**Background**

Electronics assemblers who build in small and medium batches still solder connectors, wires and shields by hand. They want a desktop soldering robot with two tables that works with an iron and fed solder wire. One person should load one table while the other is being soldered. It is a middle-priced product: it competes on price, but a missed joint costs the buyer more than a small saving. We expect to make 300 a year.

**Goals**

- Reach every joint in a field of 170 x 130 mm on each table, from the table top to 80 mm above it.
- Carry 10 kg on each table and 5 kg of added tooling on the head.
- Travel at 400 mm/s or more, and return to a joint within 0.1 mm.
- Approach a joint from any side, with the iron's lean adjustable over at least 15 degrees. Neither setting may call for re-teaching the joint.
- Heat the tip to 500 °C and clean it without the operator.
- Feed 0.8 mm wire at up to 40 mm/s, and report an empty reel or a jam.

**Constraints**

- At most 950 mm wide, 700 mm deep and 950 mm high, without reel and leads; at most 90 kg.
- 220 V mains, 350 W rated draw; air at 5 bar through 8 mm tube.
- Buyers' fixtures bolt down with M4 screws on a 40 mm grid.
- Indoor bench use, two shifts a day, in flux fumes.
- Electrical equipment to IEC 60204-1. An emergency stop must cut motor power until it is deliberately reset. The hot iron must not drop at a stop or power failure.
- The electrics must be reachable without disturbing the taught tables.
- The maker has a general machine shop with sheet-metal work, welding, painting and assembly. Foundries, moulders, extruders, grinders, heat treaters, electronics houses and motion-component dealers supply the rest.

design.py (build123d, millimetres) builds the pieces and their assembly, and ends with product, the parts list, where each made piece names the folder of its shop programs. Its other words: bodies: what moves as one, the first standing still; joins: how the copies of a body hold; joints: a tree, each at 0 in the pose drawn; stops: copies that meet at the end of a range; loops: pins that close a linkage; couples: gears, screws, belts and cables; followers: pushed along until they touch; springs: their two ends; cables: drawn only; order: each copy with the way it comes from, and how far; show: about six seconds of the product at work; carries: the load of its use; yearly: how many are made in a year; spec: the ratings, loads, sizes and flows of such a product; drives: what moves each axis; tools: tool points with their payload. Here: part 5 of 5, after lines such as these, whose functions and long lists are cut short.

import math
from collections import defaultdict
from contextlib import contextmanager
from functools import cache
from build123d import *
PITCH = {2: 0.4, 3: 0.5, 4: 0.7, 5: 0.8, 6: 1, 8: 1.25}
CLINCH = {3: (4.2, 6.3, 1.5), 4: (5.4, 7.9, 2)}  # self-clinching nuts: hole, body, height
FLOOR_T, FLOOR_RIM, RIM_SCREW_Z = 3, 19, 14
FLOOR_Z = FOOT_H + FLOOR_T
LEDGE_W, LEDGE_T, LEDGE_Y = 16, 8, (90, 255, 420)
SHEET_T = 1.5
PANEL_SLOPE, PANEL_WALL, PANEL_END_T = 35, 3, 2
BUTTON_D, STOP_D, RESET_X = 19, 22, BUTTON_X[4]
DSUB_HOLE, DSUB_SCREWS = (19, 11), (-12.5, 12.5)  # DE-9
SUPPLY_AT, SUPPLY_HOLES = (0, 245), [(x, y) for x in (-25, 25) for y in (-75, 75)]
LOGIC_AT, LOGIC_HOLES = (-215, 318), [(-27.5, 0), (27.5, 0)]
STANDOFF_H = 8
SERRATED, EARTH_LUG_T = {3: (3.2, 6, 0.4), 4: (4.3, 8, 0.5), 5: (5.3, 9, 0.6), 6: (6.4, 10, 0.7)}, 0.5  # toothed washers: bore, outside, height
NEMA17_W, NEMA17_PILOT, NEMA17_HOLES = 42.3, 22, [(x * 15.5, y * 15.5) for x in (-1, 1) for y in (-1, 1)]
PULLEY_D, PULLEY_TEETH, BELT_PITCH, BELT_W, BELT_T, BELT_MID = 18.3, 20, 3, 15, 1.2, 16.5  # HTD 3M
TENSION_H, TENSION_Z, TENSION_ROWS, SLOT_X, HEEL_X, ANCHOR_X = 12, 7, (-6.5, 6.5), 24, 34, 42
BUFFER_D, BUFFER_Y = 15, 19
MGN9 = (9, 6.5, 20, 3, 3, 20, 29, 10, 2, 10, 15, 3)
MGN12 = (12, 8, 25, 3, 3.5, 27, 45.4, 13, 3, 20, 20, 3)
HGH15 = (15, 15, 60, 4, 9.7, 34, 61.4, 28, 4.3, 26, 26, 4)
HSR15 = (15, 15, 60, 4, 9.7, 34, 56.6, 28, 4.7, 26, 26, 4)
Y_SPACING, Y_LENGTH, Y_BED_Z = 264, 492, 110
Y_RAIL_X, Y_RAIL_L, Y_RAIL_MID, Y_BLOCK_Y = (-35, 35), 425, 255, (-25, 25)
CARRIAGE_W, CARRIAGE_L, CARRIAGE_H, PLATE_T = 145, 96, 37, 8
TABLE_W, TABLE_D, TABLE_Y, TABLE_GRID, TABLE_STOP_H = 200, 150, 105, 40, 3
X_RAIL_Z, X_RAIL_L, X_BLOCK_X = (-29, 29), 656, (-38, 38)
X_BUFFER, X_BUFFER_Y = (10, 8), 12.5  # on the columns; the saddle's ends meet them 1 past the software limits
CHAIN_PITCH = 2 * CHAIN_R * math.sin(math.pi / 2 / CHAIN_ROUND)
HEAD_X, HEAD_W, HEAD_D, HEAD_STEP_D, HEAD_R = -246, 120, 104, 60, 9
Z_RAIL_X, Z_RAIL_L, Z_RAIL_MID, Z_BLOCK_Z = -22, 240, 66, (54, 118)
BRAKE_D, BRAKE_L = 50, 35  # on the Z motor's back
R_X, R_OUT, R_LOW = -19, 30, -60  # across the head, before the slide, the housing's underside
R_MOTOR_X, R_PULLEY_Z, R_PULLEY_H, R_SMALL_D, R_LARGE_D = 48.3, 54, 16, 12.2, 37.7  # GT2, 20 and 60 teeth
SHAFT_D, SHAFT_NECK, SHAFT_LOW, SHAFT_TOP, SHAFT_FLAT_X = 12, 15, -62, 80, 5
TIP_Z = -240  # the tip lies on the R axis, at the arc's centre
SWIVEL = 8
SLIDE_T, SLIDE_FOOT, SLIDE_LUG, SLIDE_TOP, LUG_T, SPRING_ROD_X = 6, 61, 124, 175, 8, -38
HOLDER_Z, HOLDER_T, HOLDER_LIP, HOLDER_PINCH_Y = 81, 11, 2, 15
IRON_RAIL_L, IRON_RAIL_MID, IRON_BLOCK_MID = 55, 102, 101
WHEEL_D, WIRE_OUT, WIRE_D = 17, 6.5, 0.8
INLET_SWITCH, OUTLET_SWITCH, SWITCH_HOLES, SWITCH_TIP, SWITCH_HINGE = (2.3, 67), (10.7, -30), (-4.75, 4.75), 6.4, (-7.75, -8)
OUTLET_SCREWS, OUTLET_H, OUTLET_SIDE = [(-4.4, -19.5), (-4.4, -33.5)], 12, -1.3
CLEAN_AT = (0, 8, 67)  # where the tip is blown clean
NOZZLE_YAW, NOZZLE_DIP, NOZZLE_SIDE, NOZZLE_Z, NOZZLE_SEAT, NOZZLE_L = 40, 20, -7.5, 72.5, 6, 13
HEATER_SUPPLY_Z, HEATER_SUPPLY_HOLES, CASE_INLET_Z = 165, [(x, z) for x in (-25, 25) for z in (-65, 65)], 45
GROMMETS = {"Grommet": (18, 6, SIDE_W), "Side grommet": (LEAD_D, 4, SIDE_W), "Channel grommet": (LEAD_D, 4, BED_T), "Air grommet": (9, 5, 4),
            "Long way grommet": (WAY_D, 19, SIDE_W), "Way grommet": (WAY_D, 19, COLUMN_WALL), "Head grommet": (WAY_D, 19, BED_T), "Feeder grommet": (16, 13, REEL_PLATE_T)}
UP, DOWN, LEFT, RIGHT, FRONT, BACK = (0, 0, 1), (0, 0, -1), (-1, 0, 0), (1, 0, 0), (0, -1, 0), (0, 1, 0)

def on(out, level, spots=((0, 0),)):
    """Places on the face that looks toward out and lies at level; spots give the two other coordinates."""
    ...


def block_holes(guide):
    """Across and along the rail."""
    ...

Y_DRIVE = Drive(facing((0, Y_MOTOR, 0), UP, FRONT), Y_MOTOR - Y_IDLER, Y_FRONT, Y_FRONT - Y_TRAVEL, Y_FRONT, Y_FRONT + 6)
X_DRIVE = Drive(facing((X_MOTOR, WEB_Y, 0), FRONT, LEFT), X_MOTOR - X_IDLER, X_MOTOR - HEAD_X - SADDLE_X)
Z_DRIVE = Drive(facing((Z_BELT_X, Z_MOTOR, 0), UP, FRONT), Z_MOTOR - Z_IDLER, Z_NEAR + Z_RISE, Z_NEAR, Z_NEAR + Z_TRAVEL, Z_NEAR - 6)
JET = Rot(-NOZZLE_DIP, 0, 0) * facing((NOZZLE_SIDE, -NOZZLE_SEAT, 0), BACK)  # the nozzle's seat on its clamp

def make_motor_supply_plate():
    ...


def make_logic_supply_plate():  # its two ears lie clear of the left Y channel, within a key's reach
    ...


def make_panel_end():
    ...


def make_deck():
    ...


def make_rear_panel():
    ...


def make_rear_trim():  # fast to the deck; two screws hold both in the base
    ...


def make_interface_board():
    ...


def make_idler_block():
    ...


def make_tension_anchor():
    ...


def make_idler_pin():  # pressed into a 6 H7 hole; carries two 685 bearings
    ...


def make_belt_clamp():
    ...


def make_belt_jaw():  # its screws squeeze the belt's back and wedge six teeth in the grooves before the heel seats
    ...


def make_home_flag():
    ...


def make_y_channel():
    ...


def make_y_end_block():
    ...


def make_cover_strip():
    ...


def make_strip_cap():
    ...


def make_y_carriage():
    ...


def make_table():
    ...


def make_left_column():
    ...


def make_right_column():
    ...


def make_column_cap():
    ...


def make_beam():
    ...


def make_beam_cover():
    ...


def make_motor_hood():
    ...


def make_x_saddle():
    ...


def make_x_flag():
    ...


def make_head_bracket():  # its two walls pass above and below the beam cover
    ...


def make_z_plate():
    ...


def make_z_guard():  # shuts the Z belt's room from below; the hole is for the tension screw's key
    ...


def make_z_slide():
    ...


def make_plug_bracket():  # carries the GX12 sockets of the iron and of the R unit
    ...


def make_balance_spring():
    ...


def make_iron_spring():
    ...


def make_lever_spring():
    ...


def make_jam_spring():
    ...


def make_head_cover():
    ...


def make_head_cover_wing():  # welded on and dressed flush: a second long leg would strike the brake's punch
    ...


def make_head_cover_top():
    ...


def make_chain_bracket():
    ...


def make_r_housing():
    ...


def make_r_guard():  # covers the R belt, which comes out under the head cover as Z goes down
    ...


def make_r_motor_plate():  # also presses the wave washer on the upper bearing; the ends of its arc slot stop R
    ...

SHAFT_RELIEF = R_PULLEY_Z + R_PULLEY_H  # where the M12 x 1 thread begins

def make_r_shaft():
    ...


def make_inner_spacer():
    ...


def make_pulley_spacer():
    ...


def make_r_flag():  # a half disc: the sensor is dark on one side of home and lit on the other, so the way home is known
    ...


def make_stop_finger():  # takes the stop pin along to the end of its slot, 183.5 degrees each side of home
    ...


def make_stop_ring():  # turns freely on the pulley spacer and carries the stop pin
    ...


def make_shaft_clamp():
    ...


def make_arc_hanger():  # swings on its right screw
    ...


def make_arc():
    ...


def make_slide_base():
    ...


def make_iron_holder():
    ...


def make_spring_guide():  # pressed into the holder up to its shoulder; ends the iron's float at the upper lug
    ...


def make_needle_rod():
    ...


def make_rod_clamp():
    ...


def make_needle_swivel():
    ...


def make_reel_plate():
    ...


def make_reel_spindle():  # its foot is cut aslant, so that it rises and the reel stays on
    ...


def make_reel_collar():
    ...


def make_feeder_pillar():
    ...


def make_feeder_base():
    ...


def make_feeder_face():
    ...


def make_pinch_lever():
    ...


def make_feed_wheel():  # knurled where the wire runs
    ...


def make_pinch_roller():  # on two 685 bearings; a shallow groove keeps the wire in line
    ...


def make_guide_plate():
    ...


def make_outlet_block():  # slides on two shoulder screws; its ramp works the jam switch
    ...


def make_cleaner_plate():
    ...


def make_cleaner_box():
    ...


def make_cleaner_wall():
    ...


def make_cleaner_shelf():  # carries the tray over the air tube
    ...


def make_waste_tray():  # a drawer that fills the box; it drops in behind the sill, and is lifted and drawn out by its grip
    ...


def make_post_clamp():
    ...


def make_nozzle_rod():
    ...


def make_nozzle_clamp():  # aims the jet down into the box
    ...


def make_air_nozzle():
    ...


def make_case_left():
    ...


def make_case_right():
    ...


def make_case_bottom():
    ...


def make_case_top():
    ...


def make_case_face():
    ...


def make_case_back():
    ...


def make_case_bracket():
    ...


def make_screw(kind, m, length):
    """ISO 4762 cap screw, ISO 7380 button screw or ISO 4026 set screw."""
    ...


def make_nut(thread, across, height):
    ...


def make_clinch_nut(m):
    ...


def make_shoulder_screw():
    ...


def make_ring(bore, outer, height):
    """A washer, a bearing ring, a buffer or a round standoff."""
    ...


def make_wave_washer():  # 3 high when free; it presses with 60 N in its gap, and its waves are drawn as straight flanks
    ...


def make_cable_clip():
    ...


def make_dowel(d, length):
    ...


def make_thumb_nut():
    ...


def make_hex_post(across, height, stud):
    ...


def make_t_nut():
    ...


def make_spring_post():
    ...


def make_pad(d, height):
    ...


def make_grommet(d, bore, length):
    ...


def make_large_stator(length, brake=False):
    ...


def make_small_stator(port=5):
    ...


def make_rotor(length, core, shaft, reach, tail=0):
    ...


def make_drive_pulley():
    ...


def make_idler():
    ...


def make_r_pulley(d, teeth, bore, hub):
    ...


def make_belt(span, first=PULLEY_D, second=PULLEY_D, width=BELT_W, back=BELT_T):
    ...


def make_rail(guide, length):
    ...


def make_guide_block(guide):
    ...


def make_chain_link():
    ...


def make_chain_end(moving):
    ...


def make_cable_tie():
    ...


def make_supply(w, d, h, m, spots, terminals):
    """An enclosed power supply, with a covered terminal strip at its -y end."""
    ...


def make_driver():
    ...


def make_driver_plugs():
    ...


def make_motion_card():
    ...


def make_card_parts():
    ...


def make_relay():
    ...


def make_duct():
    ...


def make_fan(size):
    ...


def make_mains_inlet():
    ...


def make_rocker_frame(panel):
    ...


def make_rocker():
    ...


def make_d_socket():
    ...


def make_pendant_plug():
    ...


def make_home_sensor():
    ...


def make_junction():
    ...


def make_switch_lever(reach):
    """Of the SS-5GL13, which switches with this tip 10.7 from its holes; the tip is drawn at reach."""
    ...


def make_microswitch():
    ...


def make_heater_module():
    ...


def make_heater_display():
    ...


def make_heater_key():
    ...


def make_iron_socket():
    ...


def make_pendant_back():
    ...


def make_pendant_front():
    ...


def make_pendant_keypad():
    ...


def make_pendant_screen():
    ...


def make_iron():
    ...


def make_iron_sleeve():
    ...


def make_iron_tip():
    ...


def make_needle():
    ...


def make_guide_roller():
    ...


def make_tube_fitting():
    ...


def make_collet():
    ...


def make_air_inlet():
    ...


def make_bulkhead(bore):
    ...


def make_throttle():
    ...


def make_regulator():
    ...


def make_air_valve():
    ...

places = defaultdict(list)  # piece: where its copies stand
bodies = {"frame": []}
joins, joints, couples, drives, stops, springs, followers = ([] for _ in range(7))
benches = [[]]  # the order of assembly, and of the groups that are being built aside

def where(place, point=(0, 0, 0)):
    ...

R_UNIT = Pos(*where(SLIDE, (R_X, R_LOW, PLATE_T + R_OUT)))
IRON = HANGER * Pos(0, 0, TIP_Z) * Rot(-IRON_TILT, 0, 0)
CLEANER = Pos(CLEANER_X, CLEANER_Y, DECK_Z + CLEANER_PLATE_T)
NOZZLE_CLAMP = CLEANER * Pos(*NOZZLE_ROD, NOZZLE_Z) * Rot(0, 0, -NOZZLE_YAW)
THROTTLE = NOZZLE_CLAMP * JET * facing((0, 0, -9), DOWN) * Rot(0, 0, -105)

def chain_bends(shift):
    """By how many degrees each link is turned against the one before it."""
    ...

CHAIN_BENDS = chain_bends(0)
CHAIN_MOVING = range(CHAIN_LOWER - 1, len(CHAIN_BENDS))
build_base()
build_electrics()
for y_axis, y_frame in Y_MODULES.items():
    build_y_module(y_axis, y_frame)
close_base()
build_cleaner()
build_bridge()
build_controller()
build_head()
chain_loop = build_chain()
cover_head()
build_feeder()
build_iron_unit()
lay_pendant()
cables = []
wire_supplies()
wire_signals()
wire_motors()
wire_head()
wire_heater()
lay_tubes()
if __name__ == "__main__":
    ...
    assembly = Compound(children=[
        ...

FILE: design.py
        *[place * make_nut(STOP_D, 26, 4) for place in places["Panel nut"]],  # Panel nut

        *[place * make_rocker_frame(PANEL_WALL) for place in places["Feed switch"]],  # Feed switch
        *[place * make_rocker() for place in places["Feed rocker"]],  # Feed rocker
        *[place * make_rocker_frame(PANEL_WALL) for place in places["Power switch"]],  # Power switch
        *[place * make_rocker() for place in places["Power rocker"]],  # Power rocker
        *[place * make_d_socket() for place in places["D socket"]],  # D socket
        *[place * make_hex_post(4.75, 5, 8) for place in places["Jack post"]],  # Jack post
        *[place * make_panel_end() for place in places["Panel end"]],  # Panel end
        *[place * make_motor_supply_plate() for place in places["Motor supply plate"]],  # Motor supply plate
        *[place * make_supply(115, 215, 30, 4, tuple(SUPPLY_HOLES), 9) for place in places["Motor supply"]],  # Motor supply
        *[place * make_logic_supply_plate() for place in places["Logic supply plate"]],  # Logic supply plate
        *[place * make_supply(82, 99, 30, 3, tuple(p[::-1] for p in LOGIC_HOLES), 5) for place in places["Logic supply"]],  # Logic supply
        *[place * make_driver() for place in places["Driver"]],  # Driver
        *[place * make_driver_plugs() for place in places["Driver plugs"]],  # Driver plugs
        *[place * make_relay() for place in places["Motor relay"]],  # Motor relay
        *[place * make_hex_post(5, STANDOFF_H, 6) for place in places["Standoff"]],  # Standoff
        *[place * make_motion_card() for place in places["Motion card"]],  # Motion card
        *[place * make_card_parts() for place in places["Motion card parts"]],  # Motion card parts
        *[place * make_interface_board() for place in places["Interface board"]],  # Interface board
        *[place * make_air_valve() for place in places["Air valve"]],  # Air valve
        *[place * make_duct() for place in places["Wire duct"]],  # Wire duct
        *[place * make_y_channel() for place in places["Y channel"]],  # Y channel
        *[place * make_grommet(*GROMMETS["Channel grommet"]) for place in places["Channel grommet"]],  # Channel grommet
        *[place * make_rail(MGN12, Y_RAIL_L) for place in places["Y rail"]],  # Y rail
        *[place * make_large_stator(56) for place in places["Axis motor stator"]],  # Axis motor stator
        *[place * make_rotor(56, 32, 8, 30) for place in places["Axis motor rotor"]],  # Axis motor rotor
        *[place * make_drive_pulley() for place in places["Drive pulley"]],  # Drive pulley
        *[place * make_idler_block() for place in places["Idler block"]],  # Idler block
        *[place * make_idler_pin() for place in places["Idler pin"]],  # Idler pin
        *[place * make_idler() for place in places["Idler"]],  # Idler
        *[place * make_ring(5, 6.9, 5) for place in places["Bearing 685 inner"]],  # Bearing 685 inner
        *[place * make_ring(7.3, 11, 5) for place in places["Bearing 685 outer"]],  # Bearing 685 outer
        *[place * make_tension_anchor() for place in places["Tension anchor"]],  # Tension anchor
        *[place * make_belt_clamp() for place in places["Belt clamp"]],  # Belt clamp
        *[place * make_belt_jaw() for place in places["Belt jaw"]],  # Belt jaw
        *[place * make_belt(Y_DRIVE.span) for place in places["Y belt"]],  # Y belt
        *[place * make_ring(4.2, BUFFER_D, TENSION_H) for place in places["Buffer"]],  # Buffer
        *[place * make_home_sensor() for place in places["Home sensor"]],  # Home sensor
        *[place * make_guide_block(MGN12) for place in places["Y block"]],  # Y block
        *[place * make_y_carriage() for place in places["Y carriage"]],  # Y carriage
        *[place * make_home_flag() for place in places["Home flag"]],  # Home flag
        *[place * make_y_end_block() for place in places["Y end block"]],  # Y end block
        *[place * make_deck() for place in places["Deck"]],  # Deck
        *[place * make_clinch_nut(4) for place in places["Clinch nut M4"]],  # Clinch nut M4
        *[place * make_t_nut() for place in places["T nut"]],  # T nut
        *[place * make_rear_panel() for place in places["Rear panel"]],  # Rear panel
        *[place * make_rear_trim() for place in places["Rear trim"]],  # Rear trim
        *[place * make_fan(60) for place in places["Base fan"]],  # Base fan
        *[place * make_mains_inlet() for place in places["Mains inlet"]],  # Mains inlet
        *[place * make_nut(3, 5.5, 2.4) for place in places["Nut M3"]],  # Nut M3
        *[place * make_air_inlet() for place in places["Air inlet"]],  # Air inlet
        *[place * make_nut(16, 24, 8) for place in places["Air inlet nut"]],  # Air inlet nut
        *[place * make_regulator() for place in places["Regulator"]],  # Regulator
        *[place * make_cover_strip() for place in places["Cover strip"]],  # Cover strip
        *[place * make_strip_cap() for place in places["Strip cap"]],  # Strip cap
        *[place * make_table() for place in places["Table"]],  # Table
        *[place * make_ring(4.2, 7, TABLE_STOP_H) for place in places["Fixture stop"]],  # Fixture stop
        *[place * make_cleaner_plate() for place in places["Cleaner plate"]],  # Cleaner plate
        *[place * make_grommet(*GROMMETS["Air grommet"]) for place in places["Air grommet"]],  # Air grommet
        *[place * make_cleaner_box() for place in places["Cleaner box"]],  # Cleaner box
        *[place * make_cleaner_wall() for place in places["Cleaner wall"]],  # Cleaner wall
        *[place * make_cleaner_shelf() for place in places["Cleaner shelf"]],  # Cleaner shelf
        *[place * make_bulkhead(4) for place in places["Cleaner union"]],  # Cleaner union
        *[place * make_collet() for place in places["Cleaner collet"]],  # Cleaner collet
        *[place * make_nut(12, 18, 6) for place in places["Thin nut"]],  # Thin nut
        *[place * make_post_clamp() for place in places["Post clamp"]],  # Post clamp
        *[place * make_nozzle_rod() for place in places["Nozzle rod"]],  # Nozzle rod
        *[place * make_nozzle_clamp() for place in places["Nozzle clamp"]],  # Nozzle clamp
        *[place * make_air_nozzle() for place in places["Air nozzle"]],  # Air nozzle
        *[place * make_throttle() for place in places["Throttle"]],  # Throttle
        *[place * make_collet() for place in places["Throttle collet"]],  # Throttle collet
        *[place * make_waste_tray() for place in places["Waste tray"]],  # Waste tray
        *[place * make_beam() for place in places["Beam"]],  # Beam
        *[place * make_grommet(*GROMMETS["Way grommet"]) for place in places["Way grommet"]],  # Way grommet
        *[place * make_rail(HSR15, X_RAIL_L) for place in places["X rail"]],  # X rail
        *[place * make_guide_block(HSR15) for place in places["X block"]],  # X block
        *[place * make_large_stator(76) for place in places["X motor stator"]],  # X motor stator
        *[place * make_rotor(76, 32, 8, 30) for place in places["X motor rotor"]],  # X motor rotor
        *[place * make_belt(X_DRIVE.span) for place in places["X belt"]],  # X belt
        *[place * make_x_saddle() for place in places["X saddle"]],  # X saddle
        *[place * make_x_flag() for place in places["X flag"]],  # X flag
        *[place * make_motor_hood() for place in places["Motor hood"]],  # Motor hood
        *[place * make_left_column() for place in places["Left column"]],  # Left column
        *[place * make_pad(*X_BUFFER) for place in places["X buffer"]],  # X buffer
        *[place * make_right_column() for place in places["Right column"]],  # Right column
        *[place * make_column_cap() for place in places["Column cap"]],  # Column cap
        *[place * make_head_bracket() for place in places["Head bracket"]],  # Head bracket
        *[place * make_dowel(4, 16) for place in places["Dowel"]],  # Dowel
        *[place * make_beam_cover() for place in places["Beam cover"]],  # Beam cover
        *[place * make_case_bottom() for place in places["Case bottom"]],  # Case bottom
        *[place * make_pad(13, 5) for place in places["Case foot"]],  # Case foot
        *[place * make_iron_socket() for place in places["Iron socket"]],  # Iron socket
        *[place * make_case_right() for place in places["Case right"]],  # Case right
        *[place * make_clinch_nut(3) for place in places["Clinch nut M3"]],  # Clinch nut M3
        *[place * make_case_bracket() for place in places["Case bracket"]],  # Case bracket
        *[place * make_case_left() for place in places["Case left"]],  # Case left
        *[place * make_case_top() for place in places["Case top"]],  # Case top
        *[place * make_fan(80) for place in places["Case fan"]],  # Case fan
        *[place * make_case_back() for place in places["Case back"]],  # Case back
        *[place * make_supply(76, 150, 42, 3, tuple(HEATER_SUPPLY_HOLES), 5) for place in places["Heater supply"]],  # Heater supply
        *[place * make_case_face() for place in places["Case face"]],  # Case face
        *[place * make_ring(3, 6, STANDOFF_H) for place in places["Weld standoff"]],  # Weld standoff
        *[place * make_ring(*SERRATED[3]) for place in places["Serrated washer M3"]],  # Serrated washer M3
        *[place * make_heater_module() for place in places["Heater module"]],  # Heater module
        *[place * make_heater_display() for place in places["Heater display"]],  # Heater display
        *[place * make_heater_key() for place in places["Heater key"]],  # Heater key
        *[place * make_rocker_frame(SHEET_T) for place in places["Heater switch"]],  # Heater switch
        *[place * make_rocker() for place in places["Heater rocker"]],  # Heater rocker
        *[place * make_z_plate() for place in places["Z plate"]],  # Z plate
        *[place * make_grommet(*GROMMETS["Head grommet"]) for place in places["Head grommet"]],  # Head grommet
        *[place * make_rail(HGH15, Z_RAIL_L) for place in places["Z rail"]],  # Z rail
        *[place * make_guide_block(HGH15) for place in places["Z block"]],  # Z block
        *[place * make_large_stator(56, brake=True) for place in places["Z motor stator"]],  # Z motor stator
        *[place * make_rotor(56, 32, 8, 30, BRAKE_L) for place in places["Z motor rotor"]],  # Z motor rotor
        *[place * make_belt(Z_DRIVE.span) for place in places["Z belt"]],  # Z belt
        *[place * make_spring_post() for place in places["Spring post"]],  # Spring post
        *[place * make_r_housing() for place in places["R housing"]],  # R housing
        *[place * make_r_shaft() for place in places["R shaft"]],  # R shaft
        *[place * make_ring(12, 17.1, 8) for place in places["Bearing 6001 inner"]],  # Bearing 6001 inner
        *[place * make_ring(17.6, 28, 8) for place in places["Bearing 6001 outer"]],  # Bearing 6001 outer
        *[place * make_inner_spacer() for place in places["Inner spacer"]],  # Inner spacer
        *[place * make_wave_washer() for place in places["Wave washer"]],  # Wave washer
        *[place * make_r_motor_plate() for place in places["R motor plate"]],  # R motor plate
        *[place * make_small_stator(8) for place in places["R motor stator"]],  # R motor stator
        *[place * make_rotor(40, 24, 5, 24) for place in places["R motor rotor"]],  # R motor rotor
        *[place * make_small_stator() for place in places["Small motor stator"]],  # Small motor stator
        *[place * make_rotor(40, 24, 5, 24) for place in places["Small motor rotor"]],  # Small motor rotor
        *[place * make_pulley_spacer() for place in places["Pulley spacer"]],  # Pulley spacer
        *[place * make_stop_ring() for place in places["Stop ring"]],  # Stop ring
        *[place * make_dowel(4, 8) for place in places["Stop pin"]],  # Stop pin
        *[place * make_stop_finger() for place in places["Stop finger"]],  # Stop finger
        *[place * make_r_pulley(R_SMALL_D, 20, 5, 16) for place in places["R motor pulley"]],  # R motor pulley
        *[place * make_r_pulley(R_LARGE_D, 60, SHAFT_D, 25) for place in places["R shaft pulley"]],  # R shaft pulley
        *[place * make_belt(R_MOTOR_X, R_LARGE_D, R_SMALL_D, 6, 0.7) for place in places["R belt"]],  # R belt
        *[place * make_r_flag() for place in places["R flag"]],  # R flag
        *[place * make_cable_clip() for place in places["Cable clip"]],  # Cable clip
        *[place * make_r_guard() for place in places["R guard"]],  # R guard
        *[place * make_z_slide() for place in places["Z slide"]],  # Z slide
        *[place * make_plug_bracket() for place in places["Plug bracket"]],  # Plug bracket
        *[place * make_iron_socket() for place in places["R socket"]],  # R socket
        *[place * make_balance_spring() for place in places["Balance spring"]],  # Balance spring
        *[place * make_z_guard() for place in places["Z guard"]],  # Z guard
        *[place * make_junction() for place in places["Sensor junction"]],  # Sensor junction
        *[place * make_chain_end(False) for place in places["Chain foot"]],  # Chain foot
        *[place * make_chain_bracket() for place in places["Chain bracket"]],  # Chain bracket
        *[place * make_chain_end(True) for place in places["Chain head"]],  # Chain head
        *[place * make_chain_link() for place in places["Chain link"]],  # Chain link
        *[place * make_cable_tie() for place in places["Cable tie"]],  # Cable tie
        *[place * make_head_cover() for place in places["Head cover"]],  # Head cover
        *[place * make_head_cover_wing() for place in places["Head cover wing"]],  # Head cover wing
        *[place * make_head_cover_top() for place in places["Head cover top"]],  # Head cover top
        *[place * make_reel_plate() for place in places["Reel plate"]],  # Reel plate
        *[place * make_grommet(*GROMMETS["Feeder grommet"]) for place in places["Feeder grommet"]],  # Feeder grommet
        *[place * make_feeder_pillar() for place in places["Feeder pillar"]],  # Feeder pillar
        *[place * make_reel_spindle() for place in places["Reel spindle"]],  # Reel spindle
        *[place * make_reel_collar() for place in places["Reel collar"]],  # Reel collar
        *[place * make_feeder_base() for place in places["Feeder base"]],  # Feeder base
        *[place * make_feed_wheel() for place in places["Feed wheel"]],  # Feed wheel
        *[place * make_dowel(3, 20) for place in places["Lever pin"]],  # Lever pin
        *[place * make_pinch_lever() for place in places["Pinch lever"]],  # Pinch lever
        *[place * make_pinch_roller() for place in places["Pinch roller"]],  # Pinch roller
        *[place * make_lever_spring() for place in places["Lever spring"]],  # Lever spring
        *[place * make_feeder_face() for place in places["Feeder face"]],  # Feeder face
        *[place * make_guide_plate() for place in places["Guide plate"]],  # Guide plate
        *[place * make_guide_roller() for place in places["Guide roller"]],  # Guide roller
        *[place * make_nut(4, 7, 2) for place in places["Lock nut"]],  # Lock nut
        *[place * make_microswitch() for place in places["Inlet microswitch"]],  # Inlet microswitch
        *[place * make_switch_lever(INLET_SWITCH[0] + (WHEEL_D - WIRE_D) / 2) for place in places["Inlet switch lever"]],  # Inlet switch lever
        *[place * make_outlet_block() for place in places["Outlet block"]],  # Outlet block
        *[place * make_tube_fitting() for place in places["Wire fitting"]],  # Wire fitting
        *[place * make_collet() for place in places["Wire collet"]],  # Wire collet
        *[place * make_jam_spring() for place in places["Jam spring"]],  # Jam spring
        *[place * make_screw("Set", 3, 4) for place in places["Gauge screw"]],  # Gauge screw
        *[place * make_shoulder_screw() for place in places["Shoulder screw"]],  # Shoulder screw
        *[place * make_microswitch() for place in places["Outlet microswitch"]],  # Outlet microswitch
        *[place * make_switch_lever(OUTLET_SWITCH[0] - OUTLET_SIDE) for place in places["Outlet switch lever"]],  # Outlet switch lever
        *[place * make_slide_base() for place in places["Slide base"]],  # Slide base
        *[place * make_rail(MGN9, IRON_RAIL_L) for place in places["Iron rail"]],  # Iron rail
        *[place * make_guide_block(MGN9) for place in places["Iron block"]],  # Iron block
        *[place * make_iron_holder() for place in places["Iron holder"]],  # Iron holder
        *[place * make_spring_guide() for place in places["Spring guide"]],  # Spring guide
        *[place * make_iron_spring() for place in places["Iron spring"]],  # Iron spring
        *[place * make_nut(4, 7, HOLDER_Z - SLIDE_FOOT - LUG_T) for place in places["Stop nut"]],  # Stop nut
        *[place * make_iron() for place in places["Iron"]],  # Iron
        *[place * make_iron_sleeve() for place in places["Iron sleeve"]],  # Iron sleeve
        *[place * make_iron_tip() for place in places["Iron tip"]],  # Iron tip
        *[place * make_rod_clamp() for place in places["Rod clamp"]],  # Rod clamp
        *[place * make_needle_rod() for place in places["Needle rod"]],  # Needle rod
        *[place * make_needle_swivel() for place in places["Needle swivel"]],  # Needle swivel
        *[place * make_thumb_nut() for place in places["Thumb nut"]],  # Thumb nut
        *[place * make_needle() for place in places["Needle"]],  # Needle
        *[place * make_arc() for place in places["Arc"]],  # Arc
        *[place * make_shaft_clamp() for place in places["Shaft clamp"]],  # Shaft clamp
        *[place * make_arc_hanger() for place in places["Arc hanger"]],  # Arc hanger
        *[place * make_pendant_back() for place in places["Pendant back"]],  # Pendant back
        *[place * make_pendant_front() for place in places["Pendant front"]],  # Pendant front
        *[place * make_pendant_keypad() for place in places["Pendant keypad"]],  # Pendant keypad
        *[place * make_pendant_screen() for place in places["Pendant screen"]],  # Pendant screen
        *[place * make_pendant_plug() for place in places["Pendant plug"]],  # Pendant plug
        *[place * make_screw("Button", 3, 6) for place in places["Button screw M3x6"]],  # Button screw M3x6
        *[place * make_screw("Button", 3, 8) for place in places["Button screw M3x8"]],  # Button screw M3x8
        *[place * make_screw("Button", 4, 6) for place in places["Button screw M4x6"]],  # Button screw M4x6
        *[place * make_screw("Button", 4, 8) for place in places["Button screw M4x8"]],  # Button screw M4x8
        *[place * make_screw("Button", 4, 10) for place in places["Button screw M4x10"]],  # Button screw M4x10
        *[place * make_screw("Button", 4, 12) for place in places["Button screw M4x12"]],  # Button screw M4x12
        *[place * make_screw("Button", 4, 16) for place in places["Button screw M4x16"]],  # Button screw M4x16
        *[place * make_screw("Button", 4, 20) for place in places["Button screw M4x20"]],  # Button screw M4x20
        *[place * make_screw("Button", 4, 25) for place in places["Button screw M4x25"]],  # Button screw M4x25
        *[place * make_screw("Cap", 2, 10) for place in places["Cap screw M2x10"]],  # Cap screw M2x10
        *[place * make_screw("Cap", 3, 8) for place in places["Cap screw M3x8"]],  # Cap screw M3x8
        *[place * make_screw("Cap", 3, 10) for place in places["Cap screw M3x10"]],  # Cap screw M3x10
        *[place * make_screw("Cap", 3, 12) for place in places["Cap screw M3x12"]],  # Cap screw M3x12
        *[place * make_screw("Cap", 3, 18) for place in places["Cap screw M3x18"]],  # Cap screw M3x18
        *[place * make_screw("Cap", 3, 22) for place in places["Cap screw M3x22"]],  # Cap screw M3x22
        *[place * make_screw("Cap", 4, 8) for place in places["Cap screw M4x8"]],  # Cap screw M4x8
        *[place * make_screw("Cap", 4, 10) for place in places["Cap screw M4x10"]],  # Cap screw M4x10
        *[place * make_screw("Cap", 4, 12) for place in places["Cap screw M4x12"]],  # Cap screw M4x12
        *[place * make_screw("Cap", 4, 14) for place in places["Cap screw M4x14"]],  # Cap screw M4x14
        *[place * make_screw("Cap", 4, 16) for place in places["Cap screw M4x16"]],  # Cap screw M4x16
        *[place * make_screw("Cap", 4, 18) for place in places["Cap screw M4x18"]],  # Cap screw M4x18
        *[place * make_screw("Cap", 4, 20) for place in places["Cap screw M4x20"]],  # Cap screw M4x20
        *[place * make_screw("Cap", 4, 30) for place in places["Cap screw M4x30"]],  # Cap screw M4x30
        *[place * make_screw("Cap", 4, 70) for place in places["Cap screw M4x70"]],  # Cap screw M4x70
        *[place * make_screw("Cap", 5, 10) for place in places["Cap screw M5x10"]],  # Cap screw M5x10
        *[place * make_screw("Cap", 5, 12) for place in places["Cap screw M5x12"]],  # Cap screw M5x12
        *[place * make_screw("Cap", 5, 16) for place in places["Cap screw M5x16"]],  # Cap screw M5x16
        *[place * make_screw("Cap", 5, 22) for place in places["Cap screw M5x22"]],  # Cap screw M5x22
        *[place * make_screw("Cap", 6, 16) for place in places["Cap screw M6x16"]],  # Cap screw M6x16
        *[place * make_screw("Cap", 6, 20) for place in places["Cap screw M6x20"]],  # Cap screw M6x20
        *[place * make_screw("Set", 3, 4) for place in places["Set screw M3x4"]],  # Set screw M3x4
        *[place * make_screw("Set", 3, 6) for place in places["Set screw M3x6"]],  # Set screw M3x6
        *[place * make_screw("Set", 4, 5) for place in places["Set screw M4x5"]],  # Set screw M4x5
        *[place * make_screw("Set", 4, 6) for place in places["Set screw M4x6"]],  # Set screw M4x6
    ])


# ---------------------------------------------------------------- the product
def made(material, finish, *names):
    return {name: {"folder": name.lower().replace(" ", "_"), "material": material, "finish": finish} for name in names}


def bought(name, finish, material=None, grams=None, threads=None):
    entry = {"bought": name, "finish": finish, "material": material, "grams": grams, "threads": threads}
    return {key: value for key, value in entry.items() if value}


def thread(d, depth, spots, male=False, pitch=None):
    return [{"male": male, "d": d, "pitch": pitch or PITCH[d], "from": where(p), "to": where(p, (0, 0, -depth))} for p in spots]


def guide_unit(axis, guide, name, rail_grams, block_grams):
    bolts = thread(guide[11], min(1.5 * guide[11], guide[7] - guide[1]), on(UP, guide[7], block_holes(guide)))
    return {f"{axis} rail": bought(name, "steel", "steel", rail_grams), f"{axis} block": bought(name, "steel", "steel", block_grams, bolts)}


def traverse(start, end, seconds, **others):
    count, steps = math.ceil(2 * abs(end - start) / CHAIN_PITCH), []
    for k in range(1, count + 1):
        shift = start + (end - start) * k / count
        bends = chain_bends(shift)
        move = {"x": shift, **{f"link {n + 1}": bends[n] - CHAIN_BENDS[n] for n in CHAIN_MOVING}, **{name: a + (b - a) * k / count for name, (a, b) in others.items()}}
        steps.append({"move": {name: round(value, 3) for name, value in move.items()}, "seconds": seconds / count, "steady": True})
    return steps


BLACK = "#222325 plastic"
AXIS_MOTOR, X_MOTOR_UNIT, SMALL_MOTOR = "stepper motor NEMA 23 x 56, 1.2 N m, 2.8 A", "stepper motor NEMA 23 x 76, 2 N m, 3 A", "stepper motor NEMA 17 x 40, 0.45 N m, 1.5 A"
Z_MOTOR_UNIT, R_MOTOR_UNIT = AXIS_MOTOR + ", with power-off brake 1.5 N m, 24 V 4 W", SMALL_MOTOR + ", with fixed lead"
CHAIN, IRON_UNIT, PENDANT_UNIT = "drag chain 16 x 28, R40, with end brackets", "robot soldering iron 48 V 150 W with thermocouple and plug", "teach pendant with display, 5 V"
DRIVER, CARD, STOP = "stepper driver 24 V 4 A with plug-in terminals", "motion control card, 6 axes, RS232, 24 V 5 W", "emergency stop switch 22 mm, normally closed, 3 A"
HEATER_MODULE = "temperature control module 48 V with display, keys and thermal cut-out"
FEED_SWITCH, POWER_SWITCH, HEATER_SWITCH = (f"rocker switch KCD4 250 V 16 A, {kind}" for kind in ("green", "red", "red, for thin panels"))
WIRE_FITTING, UNION, THROTTLE_UNIT = "push-in fitting M5 for 4 mm tube", "push-in bulkhead union for 4 mm tube", "push-in throttle elbow M5 for 4 mm tube"
FACE, EARS = on(UP, 0), on(UP, 0, [(x, 0) for x in DSUB_SCREWS])
SCREW_STANDARDS = {"Cap": "ISO4762", "Button": "ISO7380", "Set": "ISO4026"}

pieces = {
    **made("aluminium 6063-T6", "aluminium", "Left side", "Right side", "Front panel", "Y channel", "Cover strip", "Y carriage", "Left column", "Right column",
           "Beam", "Beam cover", "Head bracket"),
    **made("aluminium 6061-T6", "aluminium", "Belt jaw", "Tension anchor", "Belt clamp", "Y end block", "Table", "X saddle",
           "Z plate", "Z slide", "R housing", "R motor plate", "Shaft clamp", "Arc hanger", "Arc", "Slide base", "Iron holder", "Rod clamp", "Feeder base",
           "Feeder face", "Guide plate", "Outlet block", "Cleaner plate", "Waste tray", "Post clamp", "Nozzle clamp", "Case bracket", "Feeder pillar",
           "Reel spindle", "Reel collar"),
    **made("aluminium 7075-T6", "aluminium", "Idler block"),
    **made("alloy steel 42CrMo4", "blackened steel", "Idler pin"),
    **made("mild steel S235", "zinc steel", "Floor plate", "Cross member"),
    **made("aluminium 5052-H32", "aluminium", "Strip cap", "Column cap", "Motor supply plate", "Logic supply plate"),
    **made("steel DC01", "#c3c6c6 paint", "Deck", "Rear panel", "Rear trim", "Motor hood", "Chain bracket"),
    **made("steel DC01", "#b9b8b3 paint", "Head cover", "Head cover wing", "Head cover top"),
    **made("steel DC01", "#deddd0 paint", "Case left", "Case right", "Case top", "Case bottom", "Case back"),
    **made("steel DC01", "#2a2b2d paint", "Case face", "Panel end", "Cleaner box", "Cleaner wall", "Cleaner shelf"),
    **made("stainless steel 304", "stainless steel", "Home flag", "X flag", "R flag", "R guard", "Z guard", "Reel plate", "Pinch lever",
           "Stop finger", "Stop ring", "Plug bracket"),
    **made("stainless steel 303", "stainless steel", "R shaft", "Inner spacer", "Pulley spacer", "Needle rod", "Nozzle rod",
           "Needle swivel", "Air nozzle"),
    **made("stainless steel 420", "stainless steel", "Feed wheel", "Pinch roller"),
    **made("brass C360", "brass", "Spring guide"),
    **made("spring steel", "steel", "Balance spring", "Iron spring", "Lever spring", "Jam spring"),
    **made("FR4", "green", "Interface board"),
    **{name: {"bought": f"{SCREW_STANDARDS[name.split()[0]]} {name.split()[-1]}", "finish": "stainless steel"} for name in places if " screw M" in name},
    **{f"Bearing {size} {ring}": {"bought": f"BEARING {size}"} for size in (685, 6001) for ring in ("inner", "outer")},
    "Thin nut": {"bought": "ISO4035 M12x1"},
    "Air inlet nut": {"bought": "ISO4035 M16x1"},
    "Lock nut": {"bought": "ISO4035 M4"},
    **{f"Nut M{m}": {"bought": f"ISO4032 M{m}"} for m in (3, 4)},
    **{f"Clinch nut M{m}": {"bought": f"CLINCH M{m}"} for m in CLINCH},
    "Thumb nut": {"bought": "DIN466 M4"},
    "Dowel": {"bought": "ISO2338 4x16"},
    "Frame dowel": {"bought": "ISO2338 6x16"},
    "Stop pin": {"bought": "ISO2338 4x8"},
    "Lever pin": {"bought": "ISO2338 3x20"},
    "X buffer": bought("self-adhesive polyurethane buffer 10 x 8, 90 Shore A", "black rubber", "rubber"),
    "Case foot": {"bought": "FOOT 13x5"},
    "Foot": bought("rubber machine foot 42 x 25 with M8 stud", "black rubber", "rubber", 50, thread(8, FLOOR_T + LEDGE_T, on(UP, FLOOR_Z + LEDGE_T), True)),
    **{name: bought(f"slit rubber cable sleeve {d} x {length}, bore {bore}", "black rubber", "rubber") for name, (d, bore, length) in GROMMETS.items()},
    "Cable tie": bought("cable tie 3.6 x 100", BLACK, "PA6"),
    "Cable clip": bought("P-clip for 4 mm cable", BLACK, "PA6"),
    "Wave washer": {**bought("wave washer 22 x 27.5 x 0.3 for bearing 6001", "steel", "spring steel"), "flexible": True},
    "Gauge screw": bought("self-locking set screw M3 x 4 with nylon patch, DIN 267-28", "stainless steel", "stainless steel", threads=thread(3, 4, FACE, True)),
    "Shoulder screw": bought("shoulder screw 4 x 12, M3", "stainless steel", "stainless steel", threads=thread(3, 7, FACE, True)),
    "Buffer": bought("polyurethane buffer 15 x 12 with steel core, 90 Shore A", BLACK),
    "Fixture stop": bought("spacer sleeve 4.2 x 7 x 3", "stainless steel", "stainless steel"),
    "T nut": bought("slot nut M4, slot 6", "zinc steel", "steel", threads=thread(4, 4, FACE)),
    "Stop nut": bought("hexagon spacer M4 x 12", "stainless steel", "steel", threads=thread(4, 12, on(DOWN, 0))),
    "Standoff": bought("hexagon standoff M3 x 8, male and female", "brass", "brass", threads=thread(3, 6, FACE, True) + thread(3, 7, on(UP, STANDOFF_H))),
    "Jack post": bought("D-sub jack post M3", "nickel", "brass", threads=thread(3, 8, FACE, True) + thread(3, 4.5, on(UP, 5))),
    "Weld standoff": bought("weld standoff M3 x 8", "steel", "steel", threads=thread(3, STANDOFF_H, on(DOWN, 0))),
    "Spring post": bought("tension spring post M4 x 24", "steel", "steel", threads=thread(4, 7, FACE, True)),
    **{f"Serrated washer M{m}": bought(f"toothed lock washer {size[0]} x {size[1]}", "zinc steel", "steel") for m, size in SERRATED.items()},
    "Earth lug": bought("ring terminal 4.3 for the earth wire", "tin", "copper"),
    "Axis motor stator": bought(AXIS_MOTOR, "black paint", "steel", 520),
    "Axis motor rotor": bought(AXIS_MOTOR, "steel", "steel", 200),
    "X motor stator": bought(X_MOTOR_UNIT, "black paint", "steel", 760),
    "X motor rotor": bought(X_MOTOR_UNIT, "steel", "steel", 320),
    "Z motor stator": bought(Z_MOTOR_UNIT, "black paint", "steel", 940),
    "Z motor rotor": bought(Z_MOTOR_UNIT, "steel", "steel", 230),
    "R motor stator": bought(R_MOTOR_UNIT, "black paint", "steel", 220, thread(3, 5, on(UP, 0, NEMA17_HOLES))),
    "R motor rotor": bought(R_MOTOR_UNIT, "steel", "steel", 65),
    "Small motor stator": bought(SMALL_MOTOR, "black paint", "steel", 220, thread(3, 5, on(UP, 0, NEMA17_HOLES))),
    "Small motor rotor": bought(SMALL_MOTOR, "steel", "steel", 65),
    "Drive pulley": bought("timing pulley HTD 3M, 20 teeth, bore 8", "aluminium", "aluminium", threads=thread(4, 5, on(RIGHT, 9, [(0, -13)]))),
    "Idler": bought("idler pulley HTD 3M, 20 teeth, seats 11", "aluminium", "aluminium"),
    "R motor pulley": bought("timing pulley GT2, 20 teeth, bore 5", "aluminium", "aluminium", threads=thread(4, 5.5, on(RIGHT, 8, [(0, 12)]))),
    "R shaft pulley": bought("timing pulley GT2, 60 teeth, bore 12", "aluminium", "aluminium", threads=thread(4, 6.5, on(RIGHT, 12.5, [(0, 12)]))),
    **{f"{axis} belt": bought(f"timing belt HTD 3M x 15, {2 * drive.span + PULLEY_TEETH * BELT_PITCH:g} long", "black rubber", "rubber")
       for axis, drive in (("X", X_DRIVE), ("Y", Y_DRIVE), ("Z", Z_DRIVE))},
    "R belt": bought("timing belt GT2 x 6, 180 long", "black rubber", "rubber"),
    **guide_unit("X", HSR15, "linear guide HSR15R, rail 656", 950, 180),
    **guide_unit("Y", MGN12, "linear guide MGN12H, rail 425", 275, 54),
    **guide_unit("Z", HGH15, "linear guide HGH15CA, rail 240", 350, 180),
    **guide_unit("Iron", MGN9, "linear guide MGN9C, rail 55", 21, 16),
    **{name: bought(CHAIN, "#35373b plastic", "PA6") for name in ("Chain link", "Chain foot", "Chain head")},
    "Motor supply": bought("enclosed power supply 220 V to 24 V, 350 W", "aluminium", grams=760, threads=thread(4, 6, on(DOWN, 0, SUPPLY_HOLES))),
    "Logic supply": bought("enclosed power supply 220 V to 24 V, 35 W", "aluminium", grams=230, threads=thread(3, 6, on(DOWN, 0, [p[::-1] for p in LOGIC_HOLES]))),
    "Heater supply": bought("enclosed power supply 220 V to 48 V, 200 W", "aluminium", grams=620, threads=thread(3, 6, on(DOWN, 0, HEATER_SUPPLY_HOLES))),
    "Driver": bought(DRIVER, "black paint", grams=220),
    "Driver plugs": bought(DRIVER, "green plastic"),
    "Motion card": bought(CARD, "#1d6b3a plastic", "FR4", 55),
    "Motion card parts": bought(CARD, BLACK, grams=60),
    "Motor relay": bought("power relay 24 V coil, 2 poles, 250 V 25 A", BLACK, grams=90),
    "Wire duct": bought("slotted wire duct 30 x 58", "#9fb0b5 plastic", "PVC"),
    "Base fan": bought("fan 60 x 15, 24 V 2 W", BLACK),
    "Case fan": bought("fan 80 x 15, 48 V 2 W", BLACK),
    "Mains inlet": bought("mains inlet IEC C14 250 V with filter and 4 A fuse", BLACK, grams=55),
    "Button": bought("metal push button 19 mm, 24 V", "stainless steel", grams=22, threads=thread(BUTTON_D, 22, FACE, True, 1)),
    "Button nut": bought("panel nut M19 x 1", "nickel", "brass", threads=thread(BUTTON_D, 3, on(DOWN, 0), pitch=1)),
    "Stop switch": bought(STOP, "#f0c419 plastic", threads=thread(STOP_D, 16, FACE, True, 1)),
    "Stop head": bought(STOP, "#e02630 plastic"),
    "Panel nut": bought("panel nut M22 x 1", "nickel", "brass", threads=thread(STOP_D, 4, on(DOWN, 0), pitch=1)),
    "Feed switch": bought(FEED_SWITCH, BLACK, "PA6"),
    "Feed rocker": bought(FEED_SWITCH, "#18a062 plastic"),
    "Power switch": bought(POWER_SWITCH, BLACK, "PA6"),
    "Power rocker": bought(POWER_SWITCH, "#b8242f plastic"),
    "Heater switch": bought(HEATER_SWITCH, BLACK, "PA6"),
    "Heater rocker": bought(HEATER_SWITCH, "#d0242a plastic"),
    "D socket": bought("D-sub socket DE-9", BLACK, threads=thread(3, 6, EARS)),
    "Pendant plug": bought("moulded DE-9 plug of the pendant's lead", "#f08a12 plastic", threads=thread(3, 4, EARS, True)),
    "Pendant back": bought(PENDANT_UNIT, "#f0781c plastic", grams=140),
    "Pendant front": bought(PENDANT_UNIT, "#2e3033 plastic", grams=190, threads=thread(3, 5, on(FRONT, 0, [(x, 3) for x in DSUB_SCREWS]))),
    "Pendant keypad": bought(PENDANT_UNIT, "#dfe8ee plastic"),
    "Pendant screen": bought(PENDANT_UNIT, "#7b7d7a plastic"),
    "Home sensor": bought("slotted optical sensor 24 V, 5 mm slot", BLACK),
    "Sensor junction": bought("sensor junction block, 4 keyed ports", "grey plastic"),
    **{f"{kind} {part}": bought(name, finish) for kind, name in (("Inlet", "lever microswitch SS-5GL13-F, 0.16 N"), ("Outlet", "lever microswitch SS-5GL13, 0.49 N"))
       for part, finish in (("microswitch", BLACK), ("switch lever", "stainless steel"))},
    "Heater module": bought(HEATER_MODULE, "#1d6b3a plastic", grams=70),

    "Heater display": bought(HEATER_MODULE, "#6d7868 plastic"),
    "Heater key": bought(HEATER_MODULE, "#f5df12 plastic"),
    "Iron socket": bought("GX12 socket with plug, 5 pins, 5 A", "black paint", grams=14, threads=thread(12, 12, FACE, True, 1)),
    "R socket": bought("GX12 socket with plug, 7 pins, 3 A", "black paint", grams=14, threads=thread(12, 12, FACE, True, 1)),
    "Iron": bought(IRON_UNIT, "stainless steel", grams=85),
    "Iron sleeve": bought(IRON_UNIT, "brass", "stainless steel"),
    "Iron tip": bought(IRON_UNIT, "nickel", "copper"),
    "Needle": bought("solder wire needle 5 x 82 with tube nut", "stainless steel", "stainless steel"),
    "Guide roller": bought("V-groove wire guide roller 4 x 14 x 6", "steel", "steel"),
    "Wire fitting": bought(WIRE_FITTING, "brass", "brass", threads=thread(5, 4, FACE, True)),
    "Wire collet": bought(WIRE_FITTING, "#2450e0 plastic"),
    "Cleaner union": bought(UNION, "brass", "brass", threads=thread(12, 11, FACE, True, 1)),
    "Cleaner collet": bought(UNION, "#2450e0 plastic"),
    "Throttle": bought(THROTTLE_UNIT, "nickel", "brass", threads=thread(5, 4, FACE, True)),
    "Throttle collet": bought(THROTTLE_UNIT, "#2450e0 plastic"),
    "Air inlet": bought("push-in bulkhead union, 8 to 6 mm tube", "nickel", "brass", threads=thread(16, 11, FACE, True, 1)),
    "Regulator": bought("air regulator 0.05 to 0.7 MPa, panel mounted", "dark grey plastic", grams=140, threads=thread(STOP_D, 8, on(UP, 8), True, 1)),
    "Air valve": bought("solenoid air valve 2/2, 24 V 3 W", "aluminium", grams=95),
}
pieces["R shaft"]["threads"] = thread(SHAFT_D, SHAFT_TOP - SHAFT_RELIEF, on(UP, SHAFT_TOP), True, 1)

CLEAN_X, _, CLEAN_Z = Vector(*where(CLEANER, CLEAN_AT)) - Vector(*where(R_UNIT, (0, 0, TIP_Z)))
WORK_X, WORK_Z = Y_SPACING / 2 - HEAD_X - R_X, -65  # on a 1.6 mm board, in the middle of the right table

product = {
    "name": "Desktop soldering robot with two tables",
    "yearly": 300,
    "pieces": pieces,
    "bodies": bodies,
    "joins": joins,
    "joints": joints,
    "loops": [chain_loop],
    "stops": stops,
    "couples": couples,
    "springs": springs,
    "followers": followers,
    "drives": drives,
    "tools": [{"on": "Iron tip-1", "at": where(IRON), "payload_kg": 0},
              {"on": "R housing-1", "at": where(R_UNIT), "payload_kg": 5},
              *[{"on": f"Table-{k + 1}", "at": where(place, (0, 0, PLATE_T)), "payload_kg": 10} for k, place in enumerate(places["Table"])]],
    "carries": [{"on": ["Table-1"], "newtons": 100}, {"on": ["Table-2"], "newtons": 100}],
    # Rails: 220 V, 2 A: rear inlet (fuse, filter) - red rocker - logic supply, and both poles of the motor relay (25 A) - motor supply.
    #        24 V, 14.6 A: motor supply - six drivers (4 A each; the motors take 3 + 3 x 2.8 + 2 x 1.5 A at most), and a sense lead to the interface board.
    #        24 V, 1.5 A: logic supply - interface board - motion card, relay coil, Z brake, air valve, two fans: 0.8 A in all.
    #        220 V, 1 A: the controller's inlet (fuse, filter) - its rocker - heater supply.
    #        48 V, 4.2 A: heater supply - control module - case fan, and GX12 socket - GX12 socket on the Z slide - iron (heater 3.1 A, thermocouple, tip earth).
    # Earth: a screw of its own in the floor plate, with leads to both supplies, both panels and the deck. The zinc-plated cross members stand on the floor plate,
    #        and toothed washers bond the sides, Y channels, columns and beam. In the controller a lead reaches the supply and each of the six panels.
    # Motors: drivers 1 to 6 from the front feed Y1, Y2, X (left column and beam), Z, R and the feeder (left column and drag chain).
    #         They run open loop, without encoders; each driver has a step and direction lead from the card.
    # Brake: Z, by its own cable from the interface board. It is lifted only while the stop loop is latched, the motor rail stands over 19 V and the card asks for it.
    # Inputs of the card: Y1, Y2 and X home sensors; Z and R home sensors and both wire switches by the junction on the head;
    #         five buttons, the green rocker, the pendant's socket and the RS232 socket; the stop loop and the motor rail from the interface board.
    # Stop: its closed contact feeds relay coil, brake and air valve through a latch on the interface board. Opened, it cuts all drivers and the jet and sets the brake;
    #         only the reset button beside it closes the latch again. A motor rail that stays up with the loop open tells the card of a welded relay, and it will not run.
    "cables": cables,
    "order": benches[0],
    "show": [
        {"move": {"swivel": SWIVEL, "r": -60}, "seconds": 0.4},
        *traverse(0, CLEAN_X, 0.2),
        {"move": {"z": CLEAN_Z}, "seconds": 0.35},
        {"move": {"z": 0}, "seconds": 0.35},
        *traverse(CLEAN_X, WORK_X, 1.2, y1=(0, 160), y2=(0, 170), r=(-60, 0)),
        {"move": {"z": WORK_Z}, "seconds": 0.4},
        {"move": {"feed": 120}, "seconds": 0.5},
        {"move": {"z": WORK_Z + 10, "feed": 100}, "seconds": 0.2},
        {"move": {"r": 180}, "seconds": 0.8},
        {"move": {"z": WORK_Z}, "seconds": 0.2},
        {"move": {"feed": 320, "y2": 220}, "seconds": 0.7, "steady": True},
        {"move": {"z": 0, "feed": 300}, "seconds": 0.4},
        *traverse(WORK_X, 0, 1.2, y1=(160, 0), y2=(220, 0), r=(180, 0)),
    ],
    "spec": {"grams": 80000, "volts": 220, "watts": 350, "hot": {"Iron tip-1": 500, "Heater module-1": 60},
             "flows": [{"of": "air", "bar": 5, "in": where(THROTTLE, (19, 0, 8)), "out": where(NOZZLE_CLAMP * JET, (0, 0, NOZZLE_L - 1)), "bore": 2}]},
}
